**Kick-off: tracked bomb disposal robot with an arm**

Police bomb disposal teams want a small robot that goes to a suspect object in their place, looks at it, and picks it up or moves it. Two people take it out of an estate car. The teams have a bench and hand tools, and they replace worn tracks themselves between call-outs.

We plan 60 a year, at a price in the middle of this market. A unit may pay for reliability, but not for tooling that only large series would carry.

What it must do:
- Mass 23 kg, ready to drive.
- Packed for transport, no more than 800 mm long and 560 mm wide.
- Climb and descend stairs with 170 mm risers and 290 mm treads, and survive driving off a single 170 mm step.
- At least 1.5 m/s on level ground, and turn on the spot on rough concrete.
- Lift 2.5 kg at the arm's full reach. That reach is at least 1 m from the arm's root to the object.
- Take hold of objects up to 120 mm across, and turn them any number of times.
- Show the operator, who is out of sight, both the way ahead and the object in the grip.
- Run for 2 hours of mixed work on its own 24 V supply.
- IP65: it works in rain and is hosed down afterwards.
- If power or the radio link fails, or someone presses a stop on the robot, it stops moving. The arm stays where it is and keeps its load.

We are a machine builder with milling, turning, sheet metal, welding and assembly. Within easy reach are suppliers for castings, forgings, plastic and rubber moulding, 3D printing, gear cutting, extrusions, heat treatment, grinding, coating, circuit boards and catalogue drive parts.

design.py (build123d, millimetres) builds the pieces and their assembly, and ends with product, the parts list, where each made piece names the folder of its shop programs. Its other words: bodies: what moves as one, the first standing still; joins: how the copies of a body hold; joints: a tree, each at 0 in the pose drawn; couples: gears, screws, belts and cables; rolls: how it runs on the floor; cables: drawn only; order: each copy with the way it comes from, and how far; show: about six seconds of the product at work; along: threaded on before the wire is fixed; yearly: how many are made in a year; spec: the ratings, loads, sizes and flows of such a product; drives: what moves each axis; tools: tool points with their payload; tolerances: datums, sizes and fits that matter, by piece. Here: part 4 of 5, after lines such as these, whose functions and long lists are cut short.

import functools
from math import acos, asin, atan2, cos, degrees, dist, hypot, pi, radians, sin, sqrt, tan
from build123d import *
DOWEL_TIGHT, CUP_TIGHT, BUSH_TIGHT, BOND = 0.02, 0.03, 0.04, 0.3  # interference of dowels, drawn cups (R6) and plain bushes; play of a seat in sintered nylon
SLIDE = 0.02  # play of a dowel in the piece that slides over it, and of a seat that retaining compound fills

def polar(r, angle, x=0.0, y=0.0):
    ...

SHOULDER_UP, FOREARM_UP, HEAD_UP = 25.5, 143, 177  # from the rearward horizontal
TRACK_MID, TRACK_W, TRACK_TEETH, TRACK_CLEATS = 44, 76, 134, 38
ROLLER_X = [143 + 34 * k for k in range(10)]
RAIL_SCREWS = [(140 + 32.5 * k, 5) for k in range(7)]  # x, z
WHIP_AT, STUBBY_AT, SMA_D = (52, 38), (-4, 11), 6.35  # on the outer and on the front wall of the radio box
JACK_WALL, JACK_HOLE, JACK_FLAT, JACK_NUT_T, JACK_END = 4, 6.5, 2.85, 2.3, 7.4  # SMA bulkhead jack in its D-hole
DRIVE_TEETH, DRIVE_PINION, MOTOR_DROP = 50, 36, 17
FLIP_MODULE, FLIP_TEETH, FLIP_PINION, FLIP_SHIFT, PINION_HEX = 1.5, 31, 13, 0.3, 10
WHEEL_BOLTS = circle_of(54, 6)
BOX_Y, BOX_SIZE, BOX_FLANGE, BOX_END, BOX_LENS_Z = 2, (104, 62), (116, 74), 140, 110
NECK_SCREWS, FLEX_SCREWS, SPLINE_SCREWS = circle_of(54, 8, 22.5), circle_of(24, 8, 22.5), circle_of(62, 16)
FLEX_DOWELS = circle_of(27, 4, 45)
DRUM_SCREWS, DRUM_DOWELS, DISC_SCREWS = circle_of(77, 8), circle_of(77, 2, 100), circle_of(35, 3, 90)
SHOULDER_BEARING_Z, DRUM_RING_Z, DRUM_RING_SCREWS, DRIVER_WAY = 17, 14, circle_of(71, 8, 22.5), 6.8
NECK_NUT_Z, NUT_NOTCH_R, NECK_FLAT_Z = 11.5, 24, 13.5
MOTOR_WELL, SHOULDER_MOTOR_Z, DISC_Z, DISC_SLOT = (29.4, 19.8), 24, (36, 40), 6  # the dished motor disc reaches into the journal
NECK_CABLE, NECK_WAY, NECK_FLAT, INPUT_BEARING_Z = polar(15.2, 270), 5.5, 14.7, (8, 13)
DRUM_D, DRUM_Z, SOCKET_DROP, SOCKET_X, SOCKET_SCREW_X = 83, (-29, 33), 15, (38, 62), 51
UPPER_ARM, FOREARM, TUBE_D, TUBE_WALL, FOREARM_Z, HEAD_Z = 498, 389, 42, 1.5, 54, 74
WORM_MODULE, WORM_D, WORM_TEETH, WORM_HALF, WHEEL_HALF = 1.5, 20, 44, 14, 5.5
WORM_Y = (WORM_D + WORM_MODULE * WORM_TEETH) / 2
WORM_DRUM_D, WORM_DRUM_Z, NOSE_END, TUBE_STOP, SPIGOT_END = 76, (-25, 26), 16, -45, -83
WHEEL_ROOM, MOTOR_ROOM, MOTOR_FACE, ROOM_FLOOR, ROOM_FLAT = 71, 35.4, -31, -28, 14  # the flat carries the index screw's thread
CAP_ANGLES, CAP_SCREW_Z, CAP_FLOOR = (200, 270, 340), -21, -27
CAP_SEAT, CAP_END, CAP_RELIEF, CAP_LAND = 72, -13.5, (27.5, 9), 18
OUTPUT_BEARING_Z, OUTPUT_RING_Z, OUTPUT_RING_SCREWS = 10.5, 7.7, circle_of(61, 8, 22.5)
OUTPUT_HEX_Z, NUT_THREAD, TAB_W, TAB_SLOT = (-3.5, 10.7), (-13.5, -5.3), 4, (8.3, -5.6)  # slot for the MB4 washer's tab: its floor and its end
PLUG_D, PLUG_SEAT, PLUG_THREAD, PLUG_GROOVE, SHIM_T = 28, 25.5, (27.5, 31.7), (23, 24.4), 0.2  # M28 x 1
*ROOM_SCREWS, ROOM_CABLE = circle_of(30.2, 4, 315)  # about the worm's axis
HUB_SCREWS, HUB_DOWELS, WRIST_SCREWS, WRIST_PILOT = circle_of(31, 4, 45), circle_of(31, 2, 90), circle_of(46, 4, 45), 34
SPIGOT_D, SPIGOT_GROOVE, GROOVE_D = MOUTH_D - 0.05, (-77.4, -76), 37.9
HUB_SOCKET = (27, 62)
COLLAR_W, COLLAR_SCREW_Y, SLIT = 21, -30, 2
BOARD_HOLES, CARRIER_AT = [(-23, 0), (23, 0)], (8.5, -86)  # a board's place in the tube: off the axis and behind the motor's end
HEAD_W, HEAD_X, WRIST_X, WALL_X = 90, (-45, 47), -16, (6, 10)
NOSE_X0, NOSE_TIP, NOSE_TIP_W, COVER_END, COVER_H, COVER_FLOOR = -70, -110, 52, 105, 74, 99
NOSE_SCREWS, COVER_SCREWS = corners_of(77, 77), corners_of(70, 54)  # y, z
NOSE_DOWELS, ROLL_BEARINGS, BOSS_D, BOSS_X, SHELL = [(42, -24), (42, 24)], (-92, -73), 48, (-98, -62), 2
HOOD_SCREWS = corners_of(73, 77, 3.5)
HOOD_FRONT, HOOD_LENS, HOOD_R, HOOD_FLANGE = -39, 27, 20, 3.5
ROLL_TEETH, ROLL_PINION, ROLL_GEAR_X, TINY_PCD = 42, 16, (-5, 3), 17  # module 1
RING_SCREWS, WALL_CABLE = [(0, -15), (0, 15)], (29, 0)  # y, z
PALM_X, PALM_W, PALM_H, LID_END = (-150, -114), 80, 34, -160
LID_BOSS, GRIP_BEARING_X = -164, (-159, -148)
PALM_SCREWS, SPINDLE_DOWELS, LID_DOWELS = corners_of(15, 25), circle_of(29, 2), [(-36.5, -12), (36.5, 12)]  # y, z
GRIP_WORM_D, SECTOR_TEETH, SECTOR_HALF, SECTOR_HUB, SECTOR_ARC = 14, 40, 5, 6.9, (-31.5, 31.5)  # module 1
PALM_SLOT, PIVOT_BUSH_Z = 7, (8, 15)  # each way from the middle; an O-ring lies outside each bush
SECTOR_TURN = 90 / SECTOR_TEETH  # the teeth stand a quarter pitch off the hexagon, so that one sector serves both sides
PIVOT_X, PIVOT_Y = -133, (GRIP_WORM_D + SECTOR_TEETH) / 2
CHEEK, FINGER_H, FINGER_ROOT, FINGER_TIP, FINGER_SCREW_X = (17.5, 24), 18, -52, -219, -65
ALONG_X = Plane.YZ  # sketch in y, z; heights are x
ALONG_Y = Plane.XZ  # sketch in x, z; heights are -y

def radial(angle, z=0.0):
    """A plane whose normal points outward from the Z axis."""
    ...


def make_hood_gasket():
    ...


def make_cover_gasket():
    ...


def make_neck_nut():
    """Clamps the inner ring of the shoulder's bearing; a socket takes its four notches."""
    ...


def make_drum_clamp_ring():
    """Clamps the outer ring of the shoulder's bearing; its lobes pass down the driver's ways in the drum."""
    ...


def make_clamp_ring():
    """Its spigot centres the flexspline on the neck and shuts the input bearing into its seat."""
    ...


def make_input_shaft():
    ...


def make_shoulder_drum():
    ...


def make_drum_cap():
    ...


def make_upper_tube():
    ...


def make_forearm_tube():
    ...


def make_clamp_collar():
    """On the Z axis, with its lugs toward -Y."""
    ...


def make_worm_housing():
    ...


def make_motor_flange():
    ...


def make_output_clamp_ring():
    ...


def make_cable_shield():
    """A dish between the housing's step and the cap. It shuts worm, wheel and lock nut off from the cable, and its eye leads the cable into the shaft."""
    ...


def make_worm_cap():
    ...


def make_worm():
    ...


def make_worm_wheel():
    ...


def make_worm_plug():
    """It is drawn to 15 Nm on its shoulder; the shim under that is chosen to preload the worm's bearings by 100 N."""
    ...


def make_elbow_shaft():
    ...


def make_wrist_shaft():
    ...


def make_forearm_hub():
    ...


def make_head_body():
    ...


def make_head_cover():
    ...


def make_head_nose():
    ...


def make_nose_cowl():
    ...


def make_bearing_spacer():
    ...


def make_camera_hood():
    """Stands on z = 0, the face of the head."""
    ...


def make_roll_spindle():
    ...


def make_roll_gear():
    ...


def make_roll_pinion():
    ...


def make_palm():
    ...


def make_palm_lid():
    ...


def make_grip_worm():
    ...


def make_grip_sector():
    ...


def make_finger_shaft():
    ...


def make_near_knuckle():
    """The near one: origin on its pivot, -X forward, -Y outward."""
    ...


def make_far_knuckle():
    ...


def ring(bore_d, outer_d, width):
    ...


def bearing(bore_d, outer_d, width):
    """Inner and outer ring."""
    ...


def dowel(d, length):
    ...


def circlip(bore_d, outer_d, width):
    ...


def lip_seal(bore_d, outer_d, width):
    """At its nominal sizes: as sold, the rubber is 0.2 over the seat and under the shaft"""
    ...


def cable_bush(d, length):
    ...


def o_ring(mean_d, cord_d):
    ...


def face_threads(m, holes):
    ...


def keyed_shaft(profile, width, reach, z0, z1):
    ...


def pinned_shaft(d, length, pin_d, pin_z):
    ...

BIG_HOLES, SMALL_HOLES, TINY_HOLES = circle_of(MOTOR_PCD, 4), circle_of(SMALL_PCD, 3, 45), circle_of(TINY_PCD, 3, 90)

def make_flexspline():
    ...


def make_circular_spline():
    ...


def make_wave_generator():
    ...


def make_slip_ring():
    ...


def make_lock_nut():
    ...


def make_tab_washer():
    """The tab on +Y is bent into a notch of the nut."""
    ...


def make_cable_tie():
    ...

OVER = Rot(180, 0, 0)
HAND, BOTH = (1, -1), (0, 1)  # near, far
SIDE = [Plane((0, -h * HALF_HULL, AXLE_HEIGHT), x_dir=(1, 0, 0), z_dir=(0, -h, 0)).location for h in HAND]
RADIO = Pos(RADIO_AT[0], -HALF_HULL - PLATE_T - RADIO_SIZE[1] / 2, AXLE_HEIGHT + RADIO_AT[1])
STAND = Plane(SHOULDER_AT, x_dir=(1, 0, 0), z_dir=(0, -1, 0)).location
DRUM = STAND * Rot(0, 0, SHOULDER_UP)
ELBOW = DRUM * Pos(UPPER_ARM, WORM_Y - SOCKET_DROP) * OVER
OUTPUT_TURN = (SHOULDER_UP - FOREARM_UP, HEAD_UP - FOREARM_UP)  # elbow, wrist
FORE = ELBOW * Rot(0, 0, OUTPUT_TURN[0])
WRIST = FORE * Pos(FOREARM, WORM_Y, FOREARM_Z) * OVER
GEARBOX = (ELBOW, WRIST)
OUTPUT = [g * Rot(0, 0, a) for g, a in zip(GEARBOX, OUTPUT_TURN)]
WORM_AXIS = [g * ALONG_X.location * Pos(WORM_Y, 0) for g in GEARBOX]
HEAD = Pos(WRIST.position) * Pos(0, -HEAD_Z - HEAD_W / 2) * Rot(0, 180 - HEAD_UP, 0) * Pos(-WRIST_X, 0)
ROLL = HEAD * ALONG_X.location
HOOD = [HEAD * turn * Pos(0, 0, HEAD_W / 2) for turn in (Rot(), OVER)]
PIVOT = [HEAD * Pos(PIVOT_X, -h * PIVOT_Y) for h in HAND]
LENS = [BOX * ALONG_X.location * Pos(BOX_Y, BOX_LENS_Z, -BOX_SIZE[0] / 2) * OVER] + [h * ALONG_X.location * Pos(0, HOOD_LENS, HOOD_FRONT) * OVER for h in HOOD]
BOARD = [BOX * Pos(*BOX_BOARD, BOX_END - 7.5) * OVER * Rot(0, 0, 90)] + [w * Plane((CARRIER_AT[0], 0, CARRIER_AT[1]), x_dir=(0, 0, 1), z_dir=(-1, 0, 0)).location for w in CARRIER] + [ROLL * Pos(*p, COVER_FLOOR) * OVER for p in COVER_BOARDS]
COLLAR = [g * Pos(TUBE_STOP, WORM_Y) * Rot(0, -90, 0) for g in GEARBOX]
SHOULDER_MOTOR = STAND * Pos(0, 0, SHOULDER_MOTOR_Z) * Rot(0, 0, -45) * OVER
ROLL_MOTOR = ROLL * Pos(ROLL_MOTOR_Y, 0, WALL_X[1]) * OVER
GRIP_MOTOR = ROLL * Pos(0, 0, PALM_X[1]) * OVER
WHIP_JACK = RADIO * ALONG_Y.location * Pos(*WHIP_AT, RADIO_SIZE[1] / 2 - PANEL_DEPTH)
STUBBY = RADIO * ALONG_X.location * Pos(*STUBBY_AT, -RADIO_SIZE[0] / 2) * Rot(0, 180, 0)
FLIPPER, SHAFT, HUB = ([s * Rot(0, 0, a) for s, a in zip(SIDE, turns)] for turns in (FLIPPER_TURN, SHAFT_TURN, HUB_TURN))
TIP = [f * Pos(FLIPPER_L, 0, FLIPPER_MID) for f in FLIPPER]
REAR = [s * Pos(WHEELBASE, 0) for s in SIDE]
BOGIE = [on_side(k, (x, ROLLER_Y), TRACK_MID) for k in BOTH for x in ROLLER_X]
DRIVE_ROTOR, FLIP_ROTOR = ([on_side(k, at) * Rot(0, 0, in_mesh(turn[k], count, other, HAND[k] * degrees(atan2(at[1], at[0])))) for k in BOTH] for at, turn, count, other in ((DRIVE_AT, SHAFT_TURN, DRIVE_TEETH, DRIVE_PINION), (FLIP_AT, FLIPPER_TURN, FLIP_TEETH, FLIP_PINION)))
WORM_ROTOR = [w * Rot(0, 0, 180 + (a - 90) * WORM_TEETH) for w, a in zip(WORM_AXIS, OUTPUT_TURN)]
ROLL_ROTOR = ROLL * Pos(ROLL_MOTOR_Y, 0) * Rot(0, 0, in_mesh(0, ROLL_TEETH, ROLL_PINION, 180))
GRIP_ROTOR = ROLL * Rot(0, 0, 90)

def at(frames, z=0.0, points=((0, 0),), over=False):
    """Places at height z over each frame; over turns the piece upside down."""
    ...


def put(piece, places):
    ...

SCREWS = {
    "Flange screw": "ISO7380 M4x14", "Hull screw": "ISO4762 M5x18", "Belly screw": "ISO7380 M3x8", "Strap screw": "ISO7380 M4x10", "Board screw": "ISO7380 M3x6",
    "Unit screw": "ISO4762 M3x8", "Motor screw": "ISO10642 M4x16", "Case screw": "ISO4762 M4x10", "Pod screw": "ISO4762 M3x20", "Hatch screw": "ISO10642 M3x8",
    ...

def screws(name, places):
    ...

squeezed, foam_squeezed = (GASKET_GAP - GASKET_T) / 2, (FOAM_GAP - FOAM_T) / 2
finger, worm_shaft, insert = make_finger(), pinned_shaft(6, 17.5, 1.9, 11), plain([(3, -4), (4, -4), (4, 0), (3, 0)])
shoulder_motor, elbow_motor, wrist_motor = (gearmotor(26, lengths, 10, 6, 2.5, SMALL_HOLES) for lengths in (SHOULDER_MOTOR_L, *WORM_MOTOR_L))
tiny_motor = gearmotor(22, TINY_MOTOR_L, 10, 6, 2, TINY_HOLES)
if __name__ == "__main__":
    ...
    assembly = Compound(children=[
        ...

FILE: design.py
        STAND * Pos(0, 0, SHOULDER_MOTOR_Z) * OVER * pinned_shaft(6, 9.5, 1.9, 6.5),  # Shoulder motor shaft-1
        *screws("Shoulder motor screw", at(SHOULDER_MOTOR, 1.4, SMALL_HOLES)),  # Shoulder motor screw
        STAND * make_input_shaft(),  # Input shaft-1
        STAND * Pos(0, 0, INPUT_BEARING_Z[0]) * bearing(8, 16, 5)[0],  # 688 inner-1
        STAND * Pos(0, 0, INPUT_BEARING_Z[0]) * bearing(8, 16, 5)[1],  # 688 outer-1
        STAND * Pos(0, 0, INPUT_BEARING_Z[0] - 20) * ring(8.1, 10.5, 20),  # Input spacer-1
        STAND * make_wave_generator(),  # Wave generator-1
        STAND * Pos(0, 0, -24) * OVER * ring(4.3, 12, 1),  # Input washer-1
        *screws("Input screw", at(STAND, -25, over=True)),  # Input screw
        STAND * make_flexspline(),  # Flexspline-1
        *put(dowel(3, 10), at(STAND, -0.5, FLEX_DOWELS)),  # Flexspline dowel
        STAND * make_clamp_ring(),  # Clamp ring-1
        *screws("Flexspline screw", at(STAND, -3, FLEX_SCREWS, True)),  # Flexspline screw
        DRUM * make_circular_spline(),  # Circular spline-1
        *screws("Spline screw", at(DRUM, -16, SPLINE_SCREWS)),  # Spline screw
        STAND * Pos(0, 0, SHOULDER_BEARING_Z) * bearing(40, 65, 10)[0],  # Shoulder bearing inner-1
        STAND * Pos(0, 0, SHOULDER_BEARING_Z) * bearing(40, 65, 10)[1],  # Shoulder bearing outer-1
        STAND * make_neck_nut(),  # Neck nut-1
        DRUM * make_drum_clamp_ring(),  # Drum clamp ring-1
        DRUM * Pos(0, 0, 30) * lip_seal(48, 58, 4),  # Shoulder seal-1
        DRUM * make_shoulder_drum(),  # Shoulder drum-1
        *put(dowel(3, 8), at(DRUM, DRUM_Z[0] - 4, DRUM_DOWELS) + at(ROLL, HEAD_X[0] - 4, NOSE_DOWELS) + at(ROLL, PALM_X[1] - 4, SPINDLE_DOWELS) + at(ROLL, PALM_X[0] - 3, LID_DOWELS)),  # Small dowel
        DRUM * make_drum_cap(),  # Drum cap-1
        *screws("Drum screw", at(DRUM, -34, DRUM_SCREWS, True)),  # Drum screw
        DRUM * Pos(SOCKET_X[0], -SOCKET_DROP) * make_upper_tube(),  # Upper tube-1
        *screws("Socket screw", [DRUM * Pos(SOCKET_SCREW_X, 26 - SOCKET_DROP) * Rot(-90, 0, 0), FORE * Pos(SOCKET_SCREW_X, -26, FOREARM_Z) * Rot(90, 0, 0)]),  # Socket screw
        *put(make_clamp_collar(), COLLAR),  # Clamp collar
        *screws("Collar screw", at([c * ALONG_X.location for c in COLLAR], -7, [(COLLAR_SCREW_Y, COLLAR_W / 2)], True)),  # Collar screw
        *screws("Index screw", at([c * radial(90, COLLAR_W / 2).location for c in COLLAR], TUBE_D / 2 + 4)),  # Index screw
        *put(make_worm_housing(), GEARBOX),  # Worm housing
        *put(o_ring(38.5, 1), at(WORM_AXIS, sum(SPIGOT_GROOVE) / 2)),  # Spigot seal
        *put(ring(4.2, 5.2, 12), at(WORM_AXIS, ROOM_FLOOR, [ROOM_CABLE])),  # Housing sleeve
        *put(make_motor_flange(), WORM_AXIS),  # Motor flange
        *screws("Motor flange screw", at(WORM_AXIS, MOTOR_FACE, ROOM_SCREWS, True)),  # Motor flange screw
        WORM_AXIS[0] * Pos(0, 0, MOTOR_FACE) * elbow_motor,  # Elbow motor-1
        WORM_ROTOR[0] * Pos(0, 0, MOTOR_FACE) * worm_shaft,  # Elbow motor shaft-1
        WORM_AXIS[1] * Pos(0, 0, MOTOR_FACE) * wrist_motor,  # Wrist motor-1
        WORM_ROTOR[1] * Pos(0, 0, MOTOR_FACE) * worm_shaft,  # Wrist motor shaft-1
        *screws("Worm motor screw", at(WORM_AXIS, ROOM_FLOOR, SMALL_HOLES)),  # Worm motor screw
        *put(make_worm(), WORM_ROTOR),  # Worm
        *put(bearing(12, 24, 6)[0], [w * Pos(0, 0, z) for w in WORM_AXIS for z in (-22, 16)]),  # 7901 inner
        *put(bearing(12, 24, 6)[1], [w * Pos(0, 0, z) for w in WORM_AXIS for z in (-22, 16)]),  # 7901 outer
        *put(ring(24.1, 26.9, SHIM_T), at(WORM_AXIS, PLUG_SEAT)),  # Worm shim
        *put(make_worm_plug(), WORM_AXIS),  # Worm plug
        *put(o_ring(23.2, 1), at(WORM_AXIS, sum(PLUG_GROOVE) / 2)),  # Plug seal
        *put(make_worm_wheel(), OUTPUT),  # Worm wheel
        *put(bearing(30, 55, 10)[0], at(list(GEARBOX), OUTPUT_BEARING_Z)),  # Output bearing inner
        *put(bearing(30, 55, 10)[1], at(list(GEARBOX), OUTPUT_BEARING_Z)),  # Output bearing outer
        *put(make_output_clamp_ring(), GEARBOX),  # Output clamp ring

        *screws("Bearing screw", at(list(GEARBOX), OUTPUT_RING_Z, OUTPUT_RING_SCREWS, True) + at(DRUM, DRUM_RING_Z, DRUM_RING_SCREWS, True)),  # Bearing screw
        *put(lip_seal(35, 45, 4), at(list(GEARBOX), 22) + at(ROLL, BOSS_X[0] + 4, over=True)),  # Output seal
        OUTPUT[0] * make_elbow_shaft(),  # Elbow shaft-1
        OUTPUT[1] * make_wrist_shaft(),  # Wrist shaft-1
        *put(make_tab_washer(), at(OUTPUT, -WHEEL_HALF - 1)),  # Tab washer
        *put(make_lock_nut(), at(OUTPUT, -WHEEL_HALF - 7)),  # Lock nut
        *put(make_cable_shield(), GEARBOX),  # Cable shield
        *put(ring(4.2, 13.3, 8), at(OUTPUT, 20)),  # Shaft grommet
        *put(make_worm_cap(), GEARBOX),  # Worm cap
        *put(o_ring(CAP_SEAT - 1.2, 1.5), at(list(GEARBOX), -16)),  # Cap seal
        *screws("Cap screw", [g * radial(a, CAP_SCREW_Z).location * Pos(0, 0, WORM_DRUM_D / 2) for g in GEARBOX for a in CAP_ANGLES]),  # Cap screw
        *put(dowel(4, 10), at(FORE, 33.5, HUB_DOWELS)),  # Hub dowel
        FORE * make_forearm_hub(),  # Forearm hub-1
        *screws("Hub screw", at(FORE, 62, HUB_SCREWS)),  # Hub screw
        FORE * Pos(HUB_SOCKET[0], 0, FOREARM_Z) * make_forearm_tube(),  # Forearm tube-1
        FORE * Pos(HUB_SOCKET[1] + 6, 0, FOREARM_Z) * Rot(0, 90, 0) * make_cable_tie(),  # Cable tie-1
        HEAD * make_head_body(),  # Head body-1
        *screws("Wrist screw", at(OUTPUT[1], 68, WRIST_SCREWS, True)),  # Wrist screw
        ROLL * Pos(*WALL_CABLE, WALL_X[1]) * OVER * cable_bush(12, 4),  # Head grommet-1
        ROLL * Pos(0, 0, HEAD_X[1] + foam_squeezed) * make_cover_gasket(),  # Cover gasket-1
        HEAD * make_head_cover(),  # Head cover-1
        *put(insert, at(BOARD[3:], 0, BOARD_HOLES)),  # Cover insert
        *screws("Cover screw", at(ROLL, HEAD_X[1] + 6, COVER_SCREWS)),  # Cover screw
        HEAD * make_head_nose(),  # Head nose-1
        HEAD * make_nose_cowl(),  # Nose cowl-1
        ROLL * Pos(0, 0, ROLL_BEARINGS[0] + 7) * make_bearing_spacer(),  # Bearing spacer-1
        ROLL * Pos(0, 0, ROLL_BEARINGS[1] + 7) * circlip(38.6, 43.2, 1.5),  # Bore circlip 42-1
        *screws("Nose screw", at(ROLL, NOSE_X0, NOSE_SCREWS, True)),  # Nose screw
        *put(make_hood_gasket(), at(HOOD, foam_squeezed)),  # Hood gasket
        *put(make_camera_hood(), HOOD),  # Camera hood
        *screws("Hood screw", at(HOOD, HOOD_FLANGE, HOOD_SCREWS)),  # Hood screw
        ROLL_MOTOR * tiny_motor,  # Roll motor-1
        ROLL_ROTOR * Pos(0, 0, WALL_X[1]) * OVER * keyed_shaft([(0, -9.9), (6, -9.9), (6, 6.5), (6 - SLIDE, 7), (6 - SLIDE, 15.5, -0.3), (0, 15.5)], 2, 3.8, 7.5, 14.5),  # Roll motor shaft-1
        ROLL_ROTOR * Pos(0, 0, ROLL_GEAR_X[0]) * make_roll_pinion(),  # Roll pinion-1
        *screws("Head motor screw", at(ROLL_MOTOR, 4, TINY_HOLES) + at(GRIP_MOTOR, 4.5, TINY_HOLES)),  # Head motor screw
        ROLL * make_roll_spindle(),  # Roll spindle-1
        ROLL * Pos(0, 0, ROLL_BEARINGS[1] + 7) * circlip(29, 33.6, 1.5),  # Circlip 30-1
        ROLL * Pos(0, 0, ROLL_GEAR_X[0]) * make_roll_gear(),  # Roll gear-1
        ROLL * Pos(0, 0, -4) * ring(7.8, 10.2, 9),  # Ring coupling-1
        ROLL * Pos(0, 0, WALL_X[1]) * make_slip_ring(),  # Slip ring-1
        ROLL * Pos(0, 0, -4) * dowel(7.95, 23.9),  # Slip ring rotor-1
        *screws("Ring screw", at(ROLL, WALL_X[1] + 2, RING_SCREWS)),  # Ring screw
        HEAD * make_palm(),  # Palm-1
        HEAD * make_palm_lid(),  # Palm lid-1
        *screws("Palm screw", at(ROLL, LID_BOSS + 3, PALM_SCREWS, True)),  # Palm screw
        GRIP_MOTOR * tiny_motor,  # Grip motor-1
        GRIP_ROTOR * Pos(0, 0, PALM_X[1]) * OVER * pinned_shaft(6, 14.5, 1.9, 7.5),  # Grip motor shaft-1
        GRIP_ROTOR * Pos(0, 0, PIVOT_X) * make_grip_worm(),  # Grip worm-1
        ROLL * Pos(0, 0, GRIP_BEARING_X[0]) * bearing(8, 22, 11)[0],  # Grip bearing inner-1
        ROLL * Pos(0, 0, GRIP_BEARING_X[0]) * bearing(8, 22, 11)[1],  # Grip bearing outer-1
        ROLL * Pos(0, 0, GRIP_BEARING_X[0] - 1) * ring(4.3, 12, 1),  # Grip worm washer-1
        *screws("Grip worm screw", at(ROLL, GRIP_BEARING_X[0] - 1, over=True)),  # Grip worm screw
        *put(make_grip_sector(), [p * Rot(0, 0, 90 * h - SECTOR_TURN) for p, h in zip(PIVOT, HAND)]),  # Grip sector
        *put(ring(10, 12 + BUSH_TIGHT, 7), at(PIVOT, -PIVOT_BUSH_Z[1])),  # Lower pivot bush
        *put(ring(8, 10 + BUSH_TIGHT, 7), at(PIVOT, PIVOT_BUSH_Z[0])),  # Upper pivot bush
        *put(o_ring(11.2, 1.5), at(PIVOT, -PIVOT_BUSH_Z[1] - 1)),  # Lower pivot seal
        *put(o_ring(9.2, 1.5), at(PIVOT, PIVOT_BUSH_Z[1] + 1)),  # Upper pivot seal
        *put(make_finger_shaft(), [p * Rot(0, 0, 90) for p in PIVOT]),  # Finger shaft
        PIVOT[0] * make_near_knuckle(),  # Near knuckle-1
        PIVOT[1] * make_far_knuckle(),  # Far knuckle-1
        *put(ring(4.3, 9, 0.8), at(PIVOT, CHEEK[1])),  # Pivot washer
        *screws("Pivot screw", at(PIVOT, CHEEK[1] + 0.8)),  # Pivot screw
        *put(finger, [PIVOT[0], PIVOT[1] * OVER]),  # Finger
        *screws("Finger screw", at([p * ALONG_Y.location for p in (PIVOT[0], PIVOT[1] * OVER)], 11, [(FINGER_SCREW_X, 0)])),  # Finger screw
    ])  # fmt: skip


# ================================================================ product
def nth(name, k=0, count=1, first=0):
    """The k-th set of so many copies, after the first ones."""
    return [f"{name}-{first + k * count + i + 1}" for i in range(count)]


def one(name, k=0):
    return f"{name}-{k + 1}"


def spot(frame, *point):
    return [round(v, 3) for v in (frame * Pos(*point)).position]


def way(frame, *direction):
    return [round(v, 6) for v in (frame * Pos(*direction)).position - frame.position]


def made(material, finish, *names, **more):
    return {n: {"folder": n.lower().replace(" ", "_"), "material": material, "finish": finish, **more} for n in names}


def bought(name, finish, grams, *names, **more):
    """Grams are those of the whole unit; its first part takes most."""
    share = [1] if len(names) == 1 else [0.9, 0.1] if len(names) == 2 else [0.6, 0.15, 0.25]
    return {n: {"bought": name, "finish": finish, "grams": round(grams * s, 1), **more} for n, s in zip(names, share)}


def motor(name, title, grams, m, holes):
    shaft_grams = {4: 35, 2.5: 6, 2: 2.5}[m]
    return bought(title, "steel", grams - shaft_grams, name, threads=face_threads(m, holes)) | bought(title, "steel", shaft_grams, f"{name} shaft")


def thread(male, d, pitch, a, b):
    return {"male": male, "d": d, "pitch": pitch, "from": a, "to": b}


AL, HARD_AL, SHEET_AL, STEEL, BRONZE, STAINLESS, ACETAL = "aluminium 6061-T6", "aluminium 7075-T6", "aluminium 5052-H32", "alloy steel 42CrMo4", "phosphor bronze", "stainless steel 303", "acetal (POM)"
GLOSS, ANODISED, DECK_GREY, BLACK_PLASTIC, RUBBER = "#111214 paint", "#1b1c1e anodised aluminium", "#3a3b3e anodised aluminium", "#242426 plastic", "#3c3c3e rubber"
BLACK_SCREWS = ("Box screw", "Socket screw", "Collar screw", "Index screw", "Cap screw", "Nose screw", "Hood screw", "Pivot screw", "Finger screw", "Palm screw", "Drum screw", "Hatch screw", "Hull screw", "Pod screw", "Lid screw", "Hub screw", "Rod screw", "Shaft screw", "Wrist screw", "Foot screw", "Cover screw", "Flexspline screw", "Spline screw", "Bearing screw", "Grip worm screw", "Neck screw")
ENCODER = "battery-less multi-turn absolute encoder (SSI, 3.3 V)"
SMA_PITCH = 0.706  # 1/4-36
SMA = [thread(False, SMA_D, SMA_PITCH, [0, 0, JACK_NUT_T + 0.5], [0, 0, JACK_END])]
pieces = {
    **made(AL, DECK_GREY, "Hull"),
    **made(AL, ANODISED, "Near side plate", "Far side plate", "Near gear case", "Far gear case", "Side pod", "Radio box", "Radio lid", "Motor disc", "Motor flange", "Tip sleeve", "Stop riser"),
    **made(AL, "aluminium", "Idler sleeve"),
    **made(SHEET_AL, ANODISED, "Belly cover", "Battery strap", "Hatch", "Radio guard"),
    **made("rubber EPDM", "black rubber", "Pod gasket", "Box gasket"),
    **made("foam", "dark grey foam", "Belly gasket", "Battery pad", "Hood gasket", "Cover gasket", "Lid gasket"),  # closed-cell EPDM
    **made("FR4", "green", "Power board", "Joint board", "Tube board"),
    **made(ACETAL, BLACK_PLASTIC, "Near roller rail", "Far roller rail", "Roller", "Tip disc"),
    **made(STAINLESS, "stainless steel", "Tip axle"),
    **made(HARD_AL, "aluminium", "Roller axle", "Wheel hub", "Bearing spacer", "Output clamp ring", "Drum clamp ring"),
    **made(HARD_AL, "aluminium", "Neck nut", threads=[thread(False, 40, 1, [0, 0, NECK_NUT_Z], [0, 0, SHOULDER_BEARING_Z])]),
    **made(HARD_AL, ANODISED, "Stub axle", "Cross rod", "Flipper hub", "Drive hub", "Elbow shaft", "Roll spindle", "Roll gear"),
    **made(STEEL, "blackened steel", "Main hub", "Flipper tube", "Drive shaft", "Inner gear", "Drive pinion", "Flipper pinion", "Input shaft", "Clamp ring", "Worm", "Roll pinion", "Grip worm", "Finger shaft"),
    **made(BRONZE, "bronze", "Worm wheel", "Grip sector"),
    **made("PA12", BLACK_PLASTIC, "Drive wheel", "Idler wheel", "Flipper wheel", "Flipper frame", "Board carrier", "Cable shield"),
    **made("PA12", GLOSS, "Head cover", "Nose cowl", "Camera hood"),
    **made("rubber NR", RUBBER, "Main belt", "Flipper belt"),
    **made(AL, GLOSS, "Arm stand", "Camera box", "Shoulder drum", "Drum cap", "Upper tube", "Forearm tube", "Clamp collar", "Worm cap", "Forearm hub", "Head body", "Head nose"),
    **made(HARD_AL, GLOSS, "Shoulder neck", "Wrist shaft", "Palm", "Palm lid", "Near knuckle", "Far knuckle", "Finger"),
    **made(AL, GLOSS, "Lens bezel", threads=[thread(True, 24, 1, [0, 0, -2], [0, 0, -9])]),
    **made(AL, GLOSS, "Worm housing", threads=[thread(False, PLUG_D, 1, [PLUG_THREAD[1], WORM_Y, 0], [PLUG_SEAT + 1.5, WORM_Y, 0])]),
    **made(AL, GLOSS, "Worm plug", threads=[thread(True, PLUG_D, 1, *[[0, 0, z] for z in PLUG_THREAD])]),
    **{name: {"bought": size, "finish": "blackened steel" if name in BLACK_SCREWS else "stainless steel"} for name, size in SCREWS.items()},
    "Wheel screw": {"bought": "TAPPING 2.9x9.5"}, "Dowel": {"bought": "ISO2338 4x12"}, "Foot dowel": {"bought": "ISO2338 5x12"},
    "Board washer": {"bought": "NYLON M3"}, "Pivot washer": {"bought": "ISO7089 M4", "finish": "blackened steel"}, "Cap seal": {"bought": "ORING 69.3x1.5"}, "Plug seal": {"bought": "ORING 22.2x1"}, "Charge socket": {"bought": "JACK 5.5x2.1"},
    "Rail washer": {"bought": "ISO7089 M4"}, "Small dowel": {"bought": "ISO2338 3x8"}, "Hub dowel": {"bought": "ISO2338 4x10"}, **{f"{n} insert": {"bought": "INSERT M3x4"} for n in ("Cover", "Frame", "Carrier")},
    "Shaft O-ring": {"bought": "ORING 11.8x1.2"}, "Tube O-ring": {"bought": "ORING 19.8x1.2"}, "Spigot seal": {"bought": "ORING 37.5x1"},
    "Lower pivot seal": {"bought": "ORING 9.7x1.5"}, "Upper pivot seal": {"bought": "ORING 7.7x1.5"},
    **{f"{n} {side}": {"bought": f"BEARING {n}"} for n in (6000, 6800, 6804, 688) for side in ("inner", "outer")},
    **bought("angular contact ball bearing 7901A5, 12 x 24 x 6", "steel", 11, "7901 outer", "7901 inner"),
    **bought("double-row angular contact ball bearing 30/8-2RS, 8 x 22 x 11", "steel", 20, "Grip bearing outer", "Grip bearing inner"),
    **bought("aramid cord 0.6, dipped for rubber, wound 74 wide", RUBBER, 88, "Main cord", material="fabric"),
    **bought("aramid cord 0.6, dipped for rubber, wound 34 wide", RUBBER, 23, "Flipper cord", material="fabric"),
    **bought("round seal cord 1.5, spliced to a loop of 780", "black rubber", 1.7, "End seal", material="rubber NBR"),
    **bought("drawn cup needle bearing HK1010, 10 x 14 x 10", "steel", 4.1, "Needle bearing"),
    **bought("ball bearing 6806-2RS, 30 x 42 x 7", "steel", 24, "6806 outer", "6806 inner"),
    **bought("crossed roller bearing CRBH4010A, 40 x 65 x 10", "steel", 150, "Shoulder bearing outer", "Shoulder bearing inner"),
    **bought("crossed roller bearing CRBH3010A, 30 x 55 x 10", "steel", 120, "Output bearing outer", "Output bearing inner"),
    **bought("strain wave reducer set, size 20, 100:1, 64 Nm mean and 107 Nm peak", "steel", 280, "Circular spline", "Flexspline", "Wave generator"),
    **motor("Drive motor", "brushless outer-rotor gear motor 42 mm, 24 V 180 W, 18:1 in two short stages, with magnetic encoder and flat brake", 720, 4, BIG_HOLES),
    **motor("Flipper motor", "flat brushless gear motor 42 mm, 24 V 30 W, 353:1 in four short stages, with flat brake, slip clutch in its nose and absolute encoder", 660, 4, BIG_HOLES),
    **motor("Shoulder motor", "DC gear motor 26 mm, 24 V 60 W, 28:1, with brake and " + ENCODER, 275, 2.5, SMALL_HOLES),
    **motor("Elbow motor", "DC gear motor 26 mm, 24 V 60 W, 53:1, with brake and " + ENCODER, 285, 2.5, SMALL_HOLES),
    **motor("Wrist motor", "DC gear motor 26 mm, 24 V 20 W, 19:1, with brake and " + ENCODER, 240, 2.5, SMALL_HOLES),
    **motor("Roll motor", "DC gear motor 22 mm, 24 V 10 W, 157:1, with brake and " + ENCODER, 150, 2, TINY_HOLES),
    **motor("Grip motor", "DC gear motor 22 mm, 24 V 10 W, 231:1, with " + ENCODER, 135, 2, TINY_HOLES),
    **bought("capsule slip ring 22 mm, 6 ways, 2 A", "black plastic", 20, "Slip ring", "Slip ring rotor"),
    **bought("lithium-ion battery pack 7S2P, 25.2 V 7 Ah, 25 A, with protection board and thermistor", "blue plastic", 720, "Battery pack"),
    **bought("computer module 5 V 5 W with CAN, two differential video inputs and inertial sensor", "aluminium", 70, "Computer"),
    **bought("servo drive 24 V 20 A, 40 A peak, CAN, with low-side brake output", "black plastic", 50, "Near servo drive"),
    **bought("servo drive 24 V 20 A, 40 A peak, CAN, with low-side brake output", "black plastic", 50, "Far servo drive"),
    **bought("video and data radio 24 V 6 W", "aluminium", 160, "Radio modem"),
    **bought("bullet camera 19 mm, 5 V 0.6 W", "#6c7276 plastic", 18, "Camera"),
    **bought("glass window 22 x 2", "clear", 2, "Lens window", material="glass"),
    **bought("latching push switch M16, IP67, 24 V 3 A", "stainless steel", 16, "Main switch", threads=[thread(True, 16, 1, [0, 0, 0], [0, 0, -12])]),
    **bought("emergency stop button M16, IP65, latching, 2 NC contacts 30 V 2 A", "red plastic", 22, "Stop button", threads=[thread(True, 16, 1, [0, 0, 0], [0, 0, -8])]),
    **bought("bonded sealing washer 5.7 x 9 x 1", "blackened steel", 0.2, "Sealing washer"),
    **bought("SMA bulkhead jack, IP67, with O-ring and crimped RG316 lead", "stainless steel", 5, "Antenna jack", threads=[thread(True, SMA_D, SMA_PITCH, [0, 0, 0], [0, 0, JACK_END])]),
    **bought("SMA panel nut 1/4-36 with toothed lock washer", "stainless steel", 0.7, "Jack nut", threads=[thread(False, SMA_D, SMA_PITCH, [0, 0, 0], [0, 0, JACK_NUT_T])]),
    **bought("SMA elbow fitting", "brass", 18, "Whip fitting", threads=SMA),
    **bought("whip antenna rod 3 x 88", "#4a4a4c plastic", 2, "Whip"),
    **bought("stubby elbow antenna, SMA", "black plastic", 14, "Stubby antenna", threads=SMA),
    **bought("cable tie 4 x 200", "black plastic", 1, "Cable tie", material="PA6", flexible=True),
    **bought("lock nut KM4, M20 x 1", "steel", 19, "Lock nut", threads=[thread(False, 20, 1, [0, 0, 0], [0, 0, 6])]),
    **bought("tab washer DIN 5406 MB4", "steel", 3.5, "Tab washer"),
    **bought("steel shim ring 24.1 x 26.9, chosen from 0.1 to 0.3", "steel", 0.2, "Worm shim"),
    **bought("hardened dowel pin ISO 8734, 3 m6 x 10", "steel", 0.55, "Flexspline dowel"),
    **bought("steel distance sleeve 8.1 x 10.5 x 20", "steel", 5.5, "Input spacer"),
    **bought("split rubber cable sleeve 4.2 x 13.3 x 8", "black rubber", 1.2, "Shaft grommet", material="rubber NBR"),
    **bought("split rubber cable sleeve 4.2 x 10.2 x 38", "black rubber", 3, "Hull grommet", material="rubber"),
    **bought("rubber cable sleeve 17 x 20.4 x 18", "black rubber", 2, "Pod grommet", material="rubber"),
    **bought("split rubber cable sleeve 4.7 x 12.3 x 16", "black rubber", 2, "Foot grommet", material="rubber"),
    **bought("silicone cable sleeve 4.2 x 5.7 x 8", "black rubber", 0.1, "Neck sleeve", material="silicone"),
    **bought("silicone cable sleeve 4.2 x 5.2 x 12", "black rubber", 0.1, "Housing sleeve", material="silicone"),
    **bought("silicone sleeve 7.8 x 10.2 x 9", "black rubber", 0.4, "Ring coupling", material="silicone"),
    **bought("self-adhesive silicone thermal pad 20 x 20 x 6.5, 3 W/mK", "grey rubber", 7.5, "Thermal pad", material="silicone"),
    **bought("rubber dust plug for a 5.5 mm DC socket", "black rubber", 0.3, "Socket plug", material="rubber"),
    **bought("rubber grommet 12", "black rubber", 0.3, "Head grommet", material="rubber"),
    **bought("washer DIN 9021 M4", "steel", 0.8, "Input washer"),
    **bought("washer DIN 9021 M4", "steel", 0.8, "Grip worm washer"),
    **bought("washer DIN 9021 M5", "blackened steel", 1.5, "Shaft washer"),
    **bought("flanged plain bush 12 x 14 x 15", "bronze", 6, "Shaft bush", material=BRONZE),
    **bought("flanged plain bush 20 x 22 x 15", "bronze", 11, "Tube bush", material=BRONZE),
    **bought("plain bush 10 x 12 x 7", "bronze", 2.1, "Lower pivot bush", material=BRONZE),
    **bought("plain bush 8 x 10 x 7", "bronze", 1.8, "Upper pivot bush", material=BRONZE),
    **bought("shaft seal 30 x 40 x 4", "black rubber", 5, "Hub seal", material="rubber NBR"),
    **bought("shaft seal 48 x 58 x 4", "black rubber", 8, "Shoulder seal", material="rubber NBR"),
    **bought("shaft seal 35 x 45 x 4", "black rubber", 6, "Output seal", material="rubber NBR"),
    **{f"Circlip {d}": {"bought": f"circlip DIN 471 {d}", "finish": "blackened steel", "material": "spring steel", "grams": g, "flexible": True} for d, g in ((10, 0.3), (20, 1.3), (26, 2))},
    **bought("snap ring SW 30, without lugs", "blackened steel", 2.5, "Circlip 30", material="spring steel", flexible=True),
    **bought("snap ring SB 42, without lugs", "blackened steel", 3.3, "Bore circlip 42", material="spring steel", flexible=True),
}  # fmt: skip
pieces["Camera box"]["threads"] = [thread(False, 24, 1, [-BOX_SIZE[0] / 2, BOX_Y, BOX_LENS_Z], [6 - BOX_SIZE[0] / 2, BOX_Y, BOX_LENS_Z])]
pieces["Shoulder neck"]["threads"] = [thread(True, 40, 1, [0, 0, NECK_NUT_Z], [0, 0, SHOULDER_BEARING_Z])]
pieces["Elbow shaft"]["threads"] = pieces["Wrist shaft"]["threads"] = [thread(True, 20, 1, *[[0, 0, z] for z in NUT_THREAD])]

NAME = ("near", "far")
LATERAL = [0, 1, 0]
bodies, joints, couples, joins, drives = {"chassis": []}, [], [], [], []


def hinge(name, on, frame, members, z=0.0, axis=None, **more):
    bodies[name] = members
    joints.append({"name": name, "type": "hinge", "on": on, "moves": name, "at": spot(frame, 0, 0, z), "axis": axis or way(frame, 0, 0, 1), **more})


# Flanges that are screwed metal to metal (gear cases, radio box, stop riser, arm's foot, neck, drum cap, forearm hub, motor flanges, wrist shaft, nose, palm on its spindle, palm lid)
# are wetted with anaerobic sealant; it holds nothing, so it is not listed as glue
# The worms run in polyglycol gear grease NLGI 1, the spur gears and the strain wave set in lithium EP grease
def join(how, host, *others):
    joins.extend([host, other, how] for other in others)


def drive(joint, name, k, rated, peak, speed, brake):
    drives.append({"joint": joint, "by": [one(name, k), one(f"{name} shaft", k)], "rated": rated, "peak": peak, "speed": speed, "brake": brake})


for k, side in enumerate(NAME):
    plate, case, rail = (one(f"{side.title()} {n}") for n in ("side plate", "gear case", "roller rail"))
    track, flipper = f"{side} track", f"{side} flipper"
    hinge(track, "chassis", SIDE[k], [one(n, k) for n in ("Main hub", "Drive hub", "Drive wheel", "Circlip 26", "Tube O-ring")] + [one("Hub set screw", 2 + k)] + nth("Wheel bolt", k, len(WHEEL_BOLTS)) + nth("Tube bush", k, 2) + nth("6806 inner", k, 2), TRACK_MID, LATERAL)
    hinge(f"{side} drive pinion", "chassis", DRIVE_ROTOR[k], [one("Drive motor shaft", k), one("6800 inner", k)] + nth("Drive pinion", k, 2), 20, LATERAL)
    hinge(f"{side} flipper wheel", "chassis", SIDE[k], [one(n, k) for n in ("Drive shaft", "Inner gear", "6000 inner", "Wheel hub", "Flipper wheel", "Shaft washer", "Shaft screw")] + [one("Circlip 10", 2 + k)] + nth("Wheel screw", k, 4), 60, LATERAL)
    hinge(f"{side} idler", "chassis", REAR[k], [one("Idler wheel", k), one("Idler sleeve", k)] + nth("6804 outer", k, 2), TRACK_MID, LATERAL)
    hinge(flipper, "chassis", SIDE[k], [one(n, k) for n in ("Flipper tube", "Flipper hub", "Hub set screw", "Flipper frame", "Tip sleeve", "Flipper belt", "Flipper cord", "Shaft O-ring")] + nth("Shaft bush", k, 2) + nth("Frame screw", k, 6) + nth("Frame insert", k, 2) + nth("Lock screw", k, 2) + nth("6800 outer", k, 2, 2), 55, LATERAL)
    hinge(f"{side} flipper pinion", "chassis", FLIP_ROTOR[k], [one(n, k) for n in ("Flipper motor shaft", "Flipper pinion", "Circlip 10")], 0, LATERAL)
    hinge(f"{side} tip", flipper, TIP[k], [one("Tip axle", k)] + nth("Tip disc", k, 2) + nth("Tip screw", k, 2) + nth("6800 inner", k, 2, 2), 0, LATERAL)
    for i in range(len(ROLLER_X)):
        n = k * len(ROLLER_X) + i
        hinge(f"{side} roller {i + 1}", "chassis", BOGIE[n], [one("Roller axle", n)] + nth("Roller", n, 2) + nth("Roller screw", n, 2), 0, LATERAL)
    couples += [
        {"follows": f"{side} drive pinion", "drive": track, "ratio": -DRIVE_TEETH / DRIVE_PINION, "between": [one("Drive pinion", 2 * k + 1), one("Main hub", k)]},
        {"follows": f"{side} flipper wheel", "drive": f"{side} drive pinion", "ratio": -DRIVE_PINION / DRIVE_TEETH, "between": [one("Inner gear", k), one("Drive pinion", 2 * k)]},
        {"follows": f"{side} flipper pinion", "drive": flipper, "ratio": -FLIP_TEETH / FLIP_PINION, "between": [one("Flipper pinion", k), one("Flipper tube", k)]},
        {"follows": f"{side} idler", "drive": track, "between": [one("Idler wheel", k), one("Drive wheel", k)], "belt": one("Main belt", k)},
        {"follows": f"{side} tip", "drive": f"{side} flipper wheel", "between": [one("Tip disc", 2 * k), one("Flipper wheel", k)], "belt": one("Flipper belt", k)},
    ]
    drive(track, "Drive motor", k, 7, 15, 1260, True)
    drive(flipper, "Flipper motor", k, 33, 48, 29, True)
    join("press", plate, one("6000 outer", k), *nth("Dowel", k, 2), *nth("Dowel", k, 2, 4))
    join("press", case, one("6800 outer", k), one("Needle bearing", k), one("Hub seal", k), *nth("6806 outer", k, 2))
    join("press", one("Main hub", k), *nth("Tube bush", k, 2), *nth("6806 inner", k, 2))
    join("press", one("Flipper tube", k), *nth("Shaft bush", k, 2))
    join("press", one("Drive shaft", k), one("6000 inner", k))
    join("glue", one("Drive motor shaft", k), one("6800 inner", k))  # retaining compound
    join("glue", one("Idler wheel", k), one("Idler sleeve", k))
    join("press", one("Idler sleeve", k), *nth("6804 outer", k, 2))
    join("press", one("Flipper frame", k), *nth("Frame insert", k, 2))
    join("press", one("Tip sleeve", k), *nth("6800 outer", k, 2, 2))
    join("press", one("Tip axle", k), *nth("6800 inner", k, 2, 2))
    join("glue", one("Tip axle", k), *nth("Tip screw", k, 2))  # threadlocker, since the discs run both ways
    join("press", "Hull-1", one("Pod grommet", k))
    join("overmould", one("Main belt", k), one("Main cord", k))
    join("overmould", one("Flipper belt", k), one("Flipper cord", k))


ARM_BOARDS = ("Joint board-1", "Tube board-1", "Tube board-2", "Joint board-2", "Joint board-3")  # from the shoulder outward


def board_set(n):
    return [ARM_BOARDS[n]] + nth("Board washer", n, 2) + nth("Board screw", n, 2)


def lens_set(n):
    return [one(name, n) for name in ("Lens bezel", "Lens window", "Camera")]


def gearbox_fixed(k):
    singles = ("Worm housing", "Clamp collar", "Collar screw", "Worm plug", "Worm shim", "Plug seal", "Output bearing outer", "Output clamp ring", "Cable shield", "Output seal", "Worm cap", "Cap seal", "Spigot seal", "Housing sleeve", "Index screw", "Motor flange", "Board carrier")
    return [one(n, k) for n in singles] + nth("Worm motor screw", k, 3) + nth("Motor flange screw", k, 3) + nth("Carrier insert", k, 2) + nth("7901 outer", k, 2) + nth("Cap screw", k, 3) + nth("Bearing screw", k, 8) + board_set(k + 1)


def gearbox_output(k):
    return [one(n, k) for n in ("Worm wheel", "Output bearing inner", "Tab washer", "Lock nut", "Shaft grommet")]


def firsts(*names):
    return [one(n) for n in names]


hinge("shoulder", "chassis", STAND, firsts("Shoulder drum", "Drum cap", "Circular spline", "Shoulder bearing outer", "Drum clamp ring", "Shoulder seal", "Upper tube", "Socket screw", "Elbow motor") + nth("Spline screw", 0, len(SPLINE_SCREWS)) + nth("Drum screw", 0, 8) + nth("Bearing screw", 2, 8) + nth("Small dowel", 0, 2) + gearbox_fixed(0), 22, range=[-SHOULDER_UP, 180 - SHOULDER_UP])
hinge("shoulder rotor", "chassis", STAND, firsts("Shoulder motor shaft", "Input shaft", "688 inner", "Input spacer", "Wave generator", "Input washer", "Input screw"), 6)
hinge("elbow", "shoulder", ELBOW, firsts("Elbow shaft", "Forearm hub", "Forearm tube", "Cable tie", "Wrist motor") + ["Socket screw-2"] + nth("Hub screw", 0, 4) + nth("Hub dowel", 0, 2) + gearbox_output(0) + gearbox_fixed(1), 15, range=[-180 - OUTPUT_TURN[0], 20 - OUTPUT_TURN[0]])
head_parts = firsts("Wrist shaft", "Head body", "Head cover", "Cover gasket", "Head nose", "Nose cowl", "Bearing spacer", "Bore circlip 42", "Head grommet", "Roll motor", "Slip ring")
head_parts += [one("Output seal", 2)] + nth("6806 outer", 2, 2) + nth("Small dowel", 1, 2)
head_parts += [c for n, count in (("Wrist screw", 4), ("Cover screw", 4), ("Nose screw", 4), ("Camera hood", 2), ("Hood gasket", 2), ("Hood screw", 8), ("Cover insert", 4), ("Head motor screw", 3), ("Ring screw", 2)) for c in nth(n, 0, count)]
hinge("wrist", "elbow", WRIST, head_parts + gearbox_output(1) + board_set(3) + board_set(4) + lens_set(1) + lens_set(2), 15, range=[-110 - OUTPUT_TURN[1], 110 - OUTPUT_TURN[1]])
for k, (name, on) in enumerate((("elbow", "shoulder"), ("wrist", "elbow"))):
    hinge(f"{name} worm", on, WORM_AXIS[k], [one("Worm", k), one(f"{name.title()} motor shaft")] + nth("7901 inner", k, 2))
    couples.append({"follows": f"{name} worm", "drive": name, "ratio": WORM_TEETH, "between": [one("Worm", k), one("Worm wheel", k)]})
    tube = one(("Upper tube", "Forearm tube")[k])
    join("press", one("Worm housing", k), one("Output bearing outer", k), one("Output seal", k))
    join("press", one("Worm", k), *nth("7901 inner", k, 2))
    join("press", one(f"{name.title()} shaft"), one("Shaft grommet", k), one("Output bearing inner", k))
    join("glue", one(f"{name.title()} shaft"), one("Worm wheel", k))  # retaining compound fills the hexagon's play
    join("glue", one("Worm housing", k), one("Worm plug", k))  # threadlocker
    join("glue", one(f"{name.title()} motor"), one("Board carrier", k))
    join("press", one("Board carrier", k), *nth("Carrier insert", k, 2))
    join("press", one("Worm housing", k), one("Housing sleeve", k))
    join("glue", tube, one(("Shoulder drum", "Forearm hub")[k]))
    join("clamp", tube, one("Worm housing", k))
    join("clamp", one("Clamp collar", k), tube)
roll_parts = firsts("Roll spindle", "Circlip 30", "Roll gear", "Ring coupling", "Slip ring rotor", "Palm", "Palm lid", "Grip motor", "Grip bearing outer") + nth("6806 inner", 2, 2) + [one("Circlip 20", 2)]
hinge("gripper roll", "wrist", ROLL, roll_parts + nth("Palm screw", 0, 4) + nth("Head motor screw", 1, 3) + nth("Small dowel", 1, 4) + [c for end in ("Lower", "Upper") for n in ("bush", "seal") for c in nth(f"{end} pivot {n}", 0, 2)], ROLL_BEARINGS[0] + 3.5)
hinge("roll pinion", "wrist", ROLL_ROTOR, firsts("Roll motor shaft", "Roll pinion"), WALL_X[1])
hinge("grip worm", "gripper roll", ROLL, firsts("Grip worm", "Grip motor shaft", "Grip bearing inner", "Grip worm washer", "Grip worm screw"), PIVOT_X)
for k, name in enumerate(("grip", "far finger")):
    hinge(name, "gripper roll", PIVOT[k], [one(n, k) for n in ("Grip sector", "Finger shaft", "Pivot washer", "Pivot screw", "Finger", "Finger screw")] + [one(f"{NAME[k].title()} knuckle")], **({"range": [-2.1, 18]}, {})[k])
couples += [
    {"follows": "shoulder rotor", "drive": "shoulder", "ratio": 101, "between": ["Wave generator-1", "Circular spline-1"], "unit": True},
    {"follows": "roll pinion", "drive": "gripper roll", "ratio": -ROLL_TEETH / ROLL_PINION, "between": ["Roll pinion-1", "Roll gear-1"]},
    {"follows": "grip worm", "drive": "grip", "ratio": SECTOR_TEETH, "between": ["Grip worm-1", "Grip sector-1"]},
    {"follows": "far finger", "drive": "grip worm", "ratio": -1 / SECTOR_TEETH, "between": ["Grip sector-2", "Grip worm-1"]},
]
drive("shoulder", "Shoulder motor", 0, 64, 107, 20, True)
drive("elbow", "Elbow motor", 0, 35, 55, 25, True)
drive("wrist", "Wrist motor", 0, 10, 25, 35, True)
drive("gripper roll", "Roll motor", 0, 5, 7, 60, True)
drive("grip", "Grip motor", 0, 24, 34, 6, False)
join("press", "Hull-1", *nth("Foot dowel", 0, 2))
join("press", "Hull-1", "Hull grommet-1", "Foot grommet-1")
join("press", "Charge socket-1", "Socket plug-1")
join("press", "Head body-1", "Head grommet-1", *nth("Small dowel", 1, 2))
join("press", "Head cover-1", *nth("Cover insert", 0, 4))  # set with heat
join("press", "Elbow shaft-1", *nth("Hub dowel", 0, 2))
join("glue", "Battery strap-1", *nth("Battery pad", 0, 2))
join("glue", "Camera box-1", "Thermal pad-1")
join("crimp", "Whip fitting-1", "Whip-1")
join("press", "Shoulder neck-1", "688 outer-1", "Shoulder bearing inner-1", "Neck sleeve-1", *nth("Flexspline dowel", 0, len(FLEX_DOWELS)))
join("glue", "Shoulder neck-1", "Neck nut-1")  # threadlocker
join("press", "Shoulder drum-1", "Shoulder bearing outer-1", "Shoulder seal-1", *nth("Small dowel", 0, 2))
join("press", "Input shaft-1", "688 inner-1")
join("tie", "Cable tie-1", "Forearm tube-1")
join("press", "Head nose-1", "Output seal-3", *nth("6806 outer", 2, 2))
join("glue", "Head nose-1", "Nose cowl-1")
join("press", "Ring coupling-1", "Roll spindle-1", "Slip ring rotor-1")
join("glue", "Roll motor shaft-1", "Roll pinion-1")  # retaining compound; the key takes the torque
join("press", "Palm-1", *nth("Lower pivot bush", 0, 2), *nth("Upper pivot bush", 0, 2), *nth("Small dowel", 3, 2))
join("press", "Roll spindle-1", *nth("Small dowel", 2, 2))
join("press", "Palm lid-1", "Grip bearing outer-1")
join("press", "Grip worm-1", "Grip bearing inner-1")
join("glue", "Grip worm-1", "Grip worm screw-1")  # threadlocker
for n in range(len(LENS)):
    join("glue", *lens_set(n))
for k in BOTH:
    join("glue", one("Camera hood", k), one("Lens bezel", k + 1))


# ---------------------------------------------------------------- order of assembly
def step(copies, frame=None, direction=(0, 0, 1), travel=60, **more):
    copies = [copies] if isinstance(copies, str) else copies
    return {"put": copies, **({"from": way(frame, *direction), "travel": travel} if frame else {}), **more}


def group(name, *steps):
    return {"group": name, "steps": list(steps)}

def rings(name, n):
    return [one(f"{name} inner", n), one(f"{name} outer", n)]


def unit(name, k=0):
    return [one(name, k), one(f"{name} shaft", k)]


BACK, AHEAD, BEHIND = (0, 0, -1), (-1, 0, 0), (1, 0, 0)


def board_steps(n):
    return [step(nth("Board washer", n, 2), BOARD[n]), step(ARM_BOARDS[n], BOARD[n]), step(nth("Board screw", n, 2), BOARD[n])]


def lens_steps(n):
    bezel, window, camera = lens_set(n)
    return [group(f"lens {n + 1}", step(bezel), step(camera, LENS[n], BACK), step(window, LENS[n])), step(f"@lens {n + 1}", LENS[n])]


def side_steps(k):
    s, side = SIDE[k], NAME[k]
    return group(
        f"{side} side",
        step(one(f"{side.title()} side plate")),
        step(nth("Dowel", k, 2) + nth("Dowel", k, 2, 4), s),
        step(one("Hatch", k), s, BACK),
        step(nth("Hatch screw", k, 2), s, BACK),
        step(rings("6000", k), s),
        step(unit("Drive motor", k), s, BACK),
        step(unit("Flipper motor", k), s, BACK),
        step(nth("Motor screw", k, 8), s),
        step(one("Drive pinion", 2 * k), s),
        group(f"{side} shaft", step(one("Drive shaft", k)), step(one("Inner gear", k), s, BACK), step(one("Circlip 10", 2 + k), s, BACK)),
        step(f"@{side} shaft", s),
        step(one("Flipper pinion", k), s),
        step(one("Circlip 10", k), s),
        group(f"{side} tube", step(one("Flipper tube", k)), step(one("Shaft bush", 2 * k), s, BACK), step(one("Shaft O-ring", k), s), step(one("Shaft bush", 2 * k + 1), s)),
        step(f"@{side} tube", s, travel=130),
        step(one("Drive pinion", 2 * k + 1), s),
        group(f"{side} hub", step(one("Main hub", k)), step(one("Tube bush", 2 * k), s, BACK), step(one("Tube O-ring", k), s), step(one("Tube bush", 2 * k + 1), s)),
        group(f"{side} case", step(one(f"{side.title()} gear case")), step(rings("6806", 2 * k + 1), s, BACK), step(rings("6806", 2 * k), s, BACK), step(rings("6800", k), s, BACK), step(one("Needle bearing", k), s, BACK),
              step(f"@{side} hub", s, BACK, 80), step(one("Hub seal", k), s)),  # an anvil backs the inner rings through the seal's empty seat; the seal follows over a fitting sleeve
        step(f"@{side} case", s, travel=130),
        step(nth("Case screw", k, 6), s),
        step(nth(f"{side.title()} servo drive", 0, 2), s),
        step(nth("Unit screw", k, 4), s),
        step(one("Pod gasket", k), s),
        step(one("Side pod", k), s),
        step(nth("Pod screw", k, 4), s),
        step(one("Jack screw", k), s, BEHIND, 70),
    )  # fmt: skip


def rail_steps(k):
    s, side, count = SIDE[k], NAME[k], len(ROLLER_X)
    rollers, bolts, below = nth("Roller", k, 2 * count), nth("Roller screw", k, 2 * count), (0, -HAND[k], 0)
    rail = group(f"{side} rail", step(one(f"{side.title()} roller rail")), step(nth("Roller axle", k, count), s), step(rollers[::2], s), step(bolts[::2], s), step(rollers[1::2], s, BACK), step(bolts[1::2], s, BACK))
    return [rail, step(f"@{side} rail", s, below), *[step(nth(n, k, len(RAIL_SCREWS)), s, below) for n in ("Rail washer", "Rail screw")]]


def belt_steps(name, k):
    """An endless belt comes from its mould with the cords inside it, and is laid on slack, as one piece."""
    return [step(one(f"{name} {part}", k), in_place="wound") for part in ("cord", "belt")]


def track_steps(k):
    s, side = SIDE[k], NAME[k]
    axle = group(f"{side} tip axle", step(one("Tip axle", k)), step(rings("6800", 3 + 2 * k), s))
    tip = group(f"{side} tip", step(one("Tip sleeve", k)), step(rings("6800", 2 + 2 * k), s, BACK), axle, step(f"@{side} tip axle", s))  # ram and anvil each bear on both rings
    return [
        step(one("Stub axle", k), s),
        step(nth("Stub screw", 2 * k, 2), s, BACK),
        step(nth("Stub screw", 2 * k + 1, 2), s, BACK),
        step(one("Rod screw", k), s),
        step(one("Drive hub", k), s, travel=70),
        step(one("Hub set screw", 2 + k), HUB[k], (0, 1, 0), 20),
        step(one("Circlip 26", k), s),
        # the belt is laid round both loose wheels, and they go onto their axles together; the jack screw then draws it taut
        group(f"{side} track", step(one("Idler wheel", k)), step(one("Idler sleeve", k), s, BACK), step(rings("6804", 2 * k), s, BACK), step(rings("6804", 2 * k + 1), s),
              step(one("Drive wheel", k), s), *belt_steps("Main", k)),
        step(f"@{side} track", s, travel=130),
        step(one("Circlip 20", k), s),
        step(nth("Wheel bolt", k, len(WHEEL_BOLTS)), s),
        group(f"{side} flipper", step(one("Flipper frame", k)), step(one("Flipper hub", k), s, BACK), step(nth("Frame screw", k, 6), s), step(nth("Frame insert", k, 2), s), tip, step(f"@{side} tip", s),
              step(one("Tip disc", 2 * k + 1), s, BACK), step(one("Tip screw", 2 * k + 1), s, BACK)),
        step(f"@{side} flipper", s),
        step(one("Hub set screw", k), FLIPPER[k], (0, 1, 0), 20),
        group(f"{side} flipper wheel", step(one("Flipper wheel", k)), step(one("Wheel hub", k), s, BACK), step(nth("Wheel screw", k, 4), s, BACK)),
        step(f"@{side} flipper wheel", s),
        step(one("Shaft washer", k), s),
        step(one("Shaft screw", k), s),
        *belt_steps("Flipper", k),  # round the wheel, then over the bare tip with the eccentric turned back
        step(nth("Lock screw", k, 2), s),
        step(one("Tip disc", 2 * k), s),
        step(one("Tip screw", 2 * k), s),
    ]  # fmt: skip


def gearbox_steps(k, name, output):
    g, w = GEARBOX[k], WORM_AXIS[k]
    return [
        step(one("Worm housing", k)),
        step(one("Spigot seal", k), w, BACK, 20),
        step(rings("Output bearing", k), g, BACK),
        step(one("Output clamp ring", k), g, BACK),
        step(nth("Bearing screw", k, 8), g, BACK),
        step(one("Output seal", k), g),
        step(rings("7901", 2 * k), w, travel=70),
        step(one("Worm wheel", k), g, BACK, 45),
        output,
        step(f"@{output['group']}", g),
        step(one("Tab washer", k), g, BACK),
        step(one("Lock nut", k), g, BACK),
        step(one("Worm", k), w, travel=70, lead=pi * WORM_MODULE, at=spot(w, 0, 0, 0)),  # screwed into the wheel's throat
        step(rings("7901", 2 * k + 1), w),
        group(f"{name} plug", step(one("Worm plug", k)), step(one("Worm shim", k), w, BACK, 20), step(one("Plug seal", k), w, BACK, 20)),
        step(f"@{name} plug", w),
        step(one("Cable shield", k), g, BACK),
        step(one("Housing sleeve", k), w, BACK, 90),
        group(f"{name} cap", step(one("Worm cap", k)), step(one("Cap seal", k), g)),
        step(f"@{name} cap", g, BACK),
        *[step(c, g, (*polar(1, a), 0), 20) for c, a in zip(nth("Cap screw", k, 3), CAP_ANGLES)],
        group(f"{name} motor", step(one("Motor flange", k)), step(unit(f"{name} motor"), w, BACK), step(nth("Worm motor screw", k, 3), w)),
        step(f"@{name} motor", w, BACK, 90),
        step(nth("Motor flange screw", k, 3), w, BACK, 140),
        group(f"{name} board", step(one("Board carrier", k)), step(nth("Carrier insert", k, 2), BOARD[k + 1]), *board_steps(k + 1)),
        step(f"@{name} board", w, BACK),
    ]


def finger_steps(k):
    knuckle, outward = one(f"{NAME[k].title()} knuckle"), (0, -HAND[k], 0)
    return [
        group(f"{NAME[k]} finger", step(knuckle), step(one("Finger", k), HEAD, AHEAD), step(one("Finger screw", k), HEAD, outward)),
        step(f"@{NAME[k]} finger", HEAD, AHEAD),
        step(one("Finger shaft", k), HEAD, BACK),
        step(one("Pivot washer", k), HEAD),
        step(one("Pivot screw", k), HEAD),
    ]


gripper = group(
    "gripper",
    step("Palm-1"),
    step(nth("Lower pivot bush", 0, 2), HEAD, BACK),
    step(nth("Upper pivot bush", 0, 2), HEAD),
    step(nth("Lower pivot seal", 0, 2), HEAD, BACK),
    step(nth("Upper pivot seal", 0, 2), HEAD),
    step(nth("Small dowel", 3, 2), ROLL, BACK),
    step(unit("Grip motor"), ROLL),
    step(nth("Head motor screw", 1, 3), ROLL, BACK),
    step("Grip worm-1", ROLL, BACK),
    *[{"put": [one("Grip sector", k)], "path": [way(HEAD, 0, -2.3 * HAND[k], 0), way(HEAD, -45, 0, 0)]} for k in BOTH],
    step(rings("Grip bearing", 0), ROLL, BACK),  # drawn onto the worm by a screw in its end
    step("Grip worm washer-1", ROLL, BACK),
    step("Grip worm screw-1", ROLL, BACK),
    step("Palm lid-1", ROLL, BACK),
    group("spindle", step("Roll spindle-1"), step(nth("Small dowel", 2, 2), ROLL, BACK)),
    step("@spindle", ROLL, travel=90),
    step(nth("Palm screw", 0, 4), ROLL, BACK),
    *finger_steps(0),
    *finger_steps(1),
)
nose = group("nose", step("Head nose-1"), step(rings("6806", 4), ROLL), step("Bearing spacer-1", ROLL), step(rings("6806", 5), ROLL), step("Bore circlip 42-1", ROLL),
             step("Output seal-3", ROLL, BACK), step("Nose cowl-1", ROLL, BACK), gripper, step("@gripper", ROLL, BACK, 130),
             step("Circlip 30-1", ROLL, travel=100), step("Roll gear-1", ROLL), step("Circlip 20-3", ROLL), step("Ring coupling-1", ROLL))  # fmt: skip
head = group(
    "head",
    step("Head body-1"),
    step("Head grommet-1", ROLL),
    step(nth("Small dowel", 1, 2), ROLL, BACK),
    step(unit("Roll motor"), ROLL),
    step(nth("Head motor screw", 0, 3), ROLL, BACK),
    step("Roll pinion-1", ROLL, BACK),
    nose,
    step("@nose", ROLL, BACK, 70),
    step(nth("Nose screw", 0, 4), ROLL, BACK),
    step(firsts("Slip ring", "Slip ring rotor"), ROLL),
    step(nth("Ring screw", 0, 2), ROLL),
    step("Cover gasket-1", ROLL),
    group("cover", step("Head cover-1"), step(nth("Cover insert", 0, 4), BOARD[3]), *board_steps(3), *board_steps(4)),
    step("@cover", ROLL),
    step(nth("Cover screw", 0, 4), ROLL, travel=70),
    *[s for k in BOTH for s in (step(one("Hood gasket", k), HOOD[k]), group(f"hood {k + 1}", step(one("Camera hood", k)), *lens_steps(k + 1)), step(f"@hood {k + 1}", HOOD[k]), step(nth("Hood screw", k, 4), HOOD[k]))],
    group("wrist shaft", step("Wrist shaft-1"), step("Shaft grommet-2", WRIST)),
    step("@wrist shaft", WRIST, BACK),
    step(nth("Wrist screw", 0, 4), WRIST, BACK),
)
shoulder = group(
    "shoulder",
    step("Shoulder drum-1"),
    step(nth("Small dowel", 0, 2), STAND, BACK),
    step(rings("Shoulder bearing", 0), STAND, BACK),
    step("Drum clamp ring-1", STAND, BACK),
    step(nth("Bearing screw", 2, 8), STAND, BACK),
    step("Shoulder seal-1", STAND),
    group("neck", step("Shoulder neck-1"), step(nth("Flexspline dowel", 0, len(FLEX_DOWELS)), STAND, BACK)),
    step("@neck", STAND),
    step("Neck nut-1", STAND, BACK),
    step(rings("688", 0), STAND, BACK),
    step("Input shaft-1", STAND, travel=110),
    step("Neck sleeve-1", STAND, travel=70),
    group("shoulder motor", step("Motor disc-1"), step(unit("Shoulder motor"), STAND), step(nth("Shoulder motor screw", 0, 3), STAND, BACK)),
    step("@shoulder motor", STAND, travel=80),
    step(nth("Disc screw", 0, 3), STAND, travel=110),
    step("Flexspline-1", STAND, BACK),
    step("Clamp ring-1", STAND, BACK),
    step(nth("Flexspline screw", 0, 8), STAND, BACK),
    step("Input spacer-1", STAND, BACK),
    step("Wave generator-1", STAND, BACK),
    step("Input washer-1", STAND, BACK),
    step("Input screw-1", STAND, BACK),
    group("drum cap", step("Drum cap-1"), step("Circular spline-1", STAND), step(nth("Spline screw", 0, len(SPLINE_SCREWS)), STAND)),
    step("@drum cap", STAND, BACK),
    step(nth("Drum screw", 0, 8), STAND, BACK),
)
radio = group(
    "radio",
    step("Radio box-1"),
    *[s for k, jack in enumerate((WHIP_JACK, STUBBY)) for s in ({"put": [one("Antenna jack", k)], "path": [way(jack, 0, 0, -14), way(RADIO, 0, 0, 80)]}, step(one("Jack nut", k), jack, travel=20))],
    step("Radio modem-1", RADIO, travel=80),
    step(nth("Unit screw", 5, 2), RADIO, travel=80),
    step("Stubby antenna-1", STUBBY),
    step("Lid gasket-1", RADIO),
    step("Radio lid-1", RADIO),
    step(nth("Lid screw", 0, 4), RADIO),
    step("Radio guard-1", RADIO, (0, -1, 0)),
    step("Guard screw-1", RADIO),
    step("Port screw-1", RADIO, (0, -1, 0)),
)
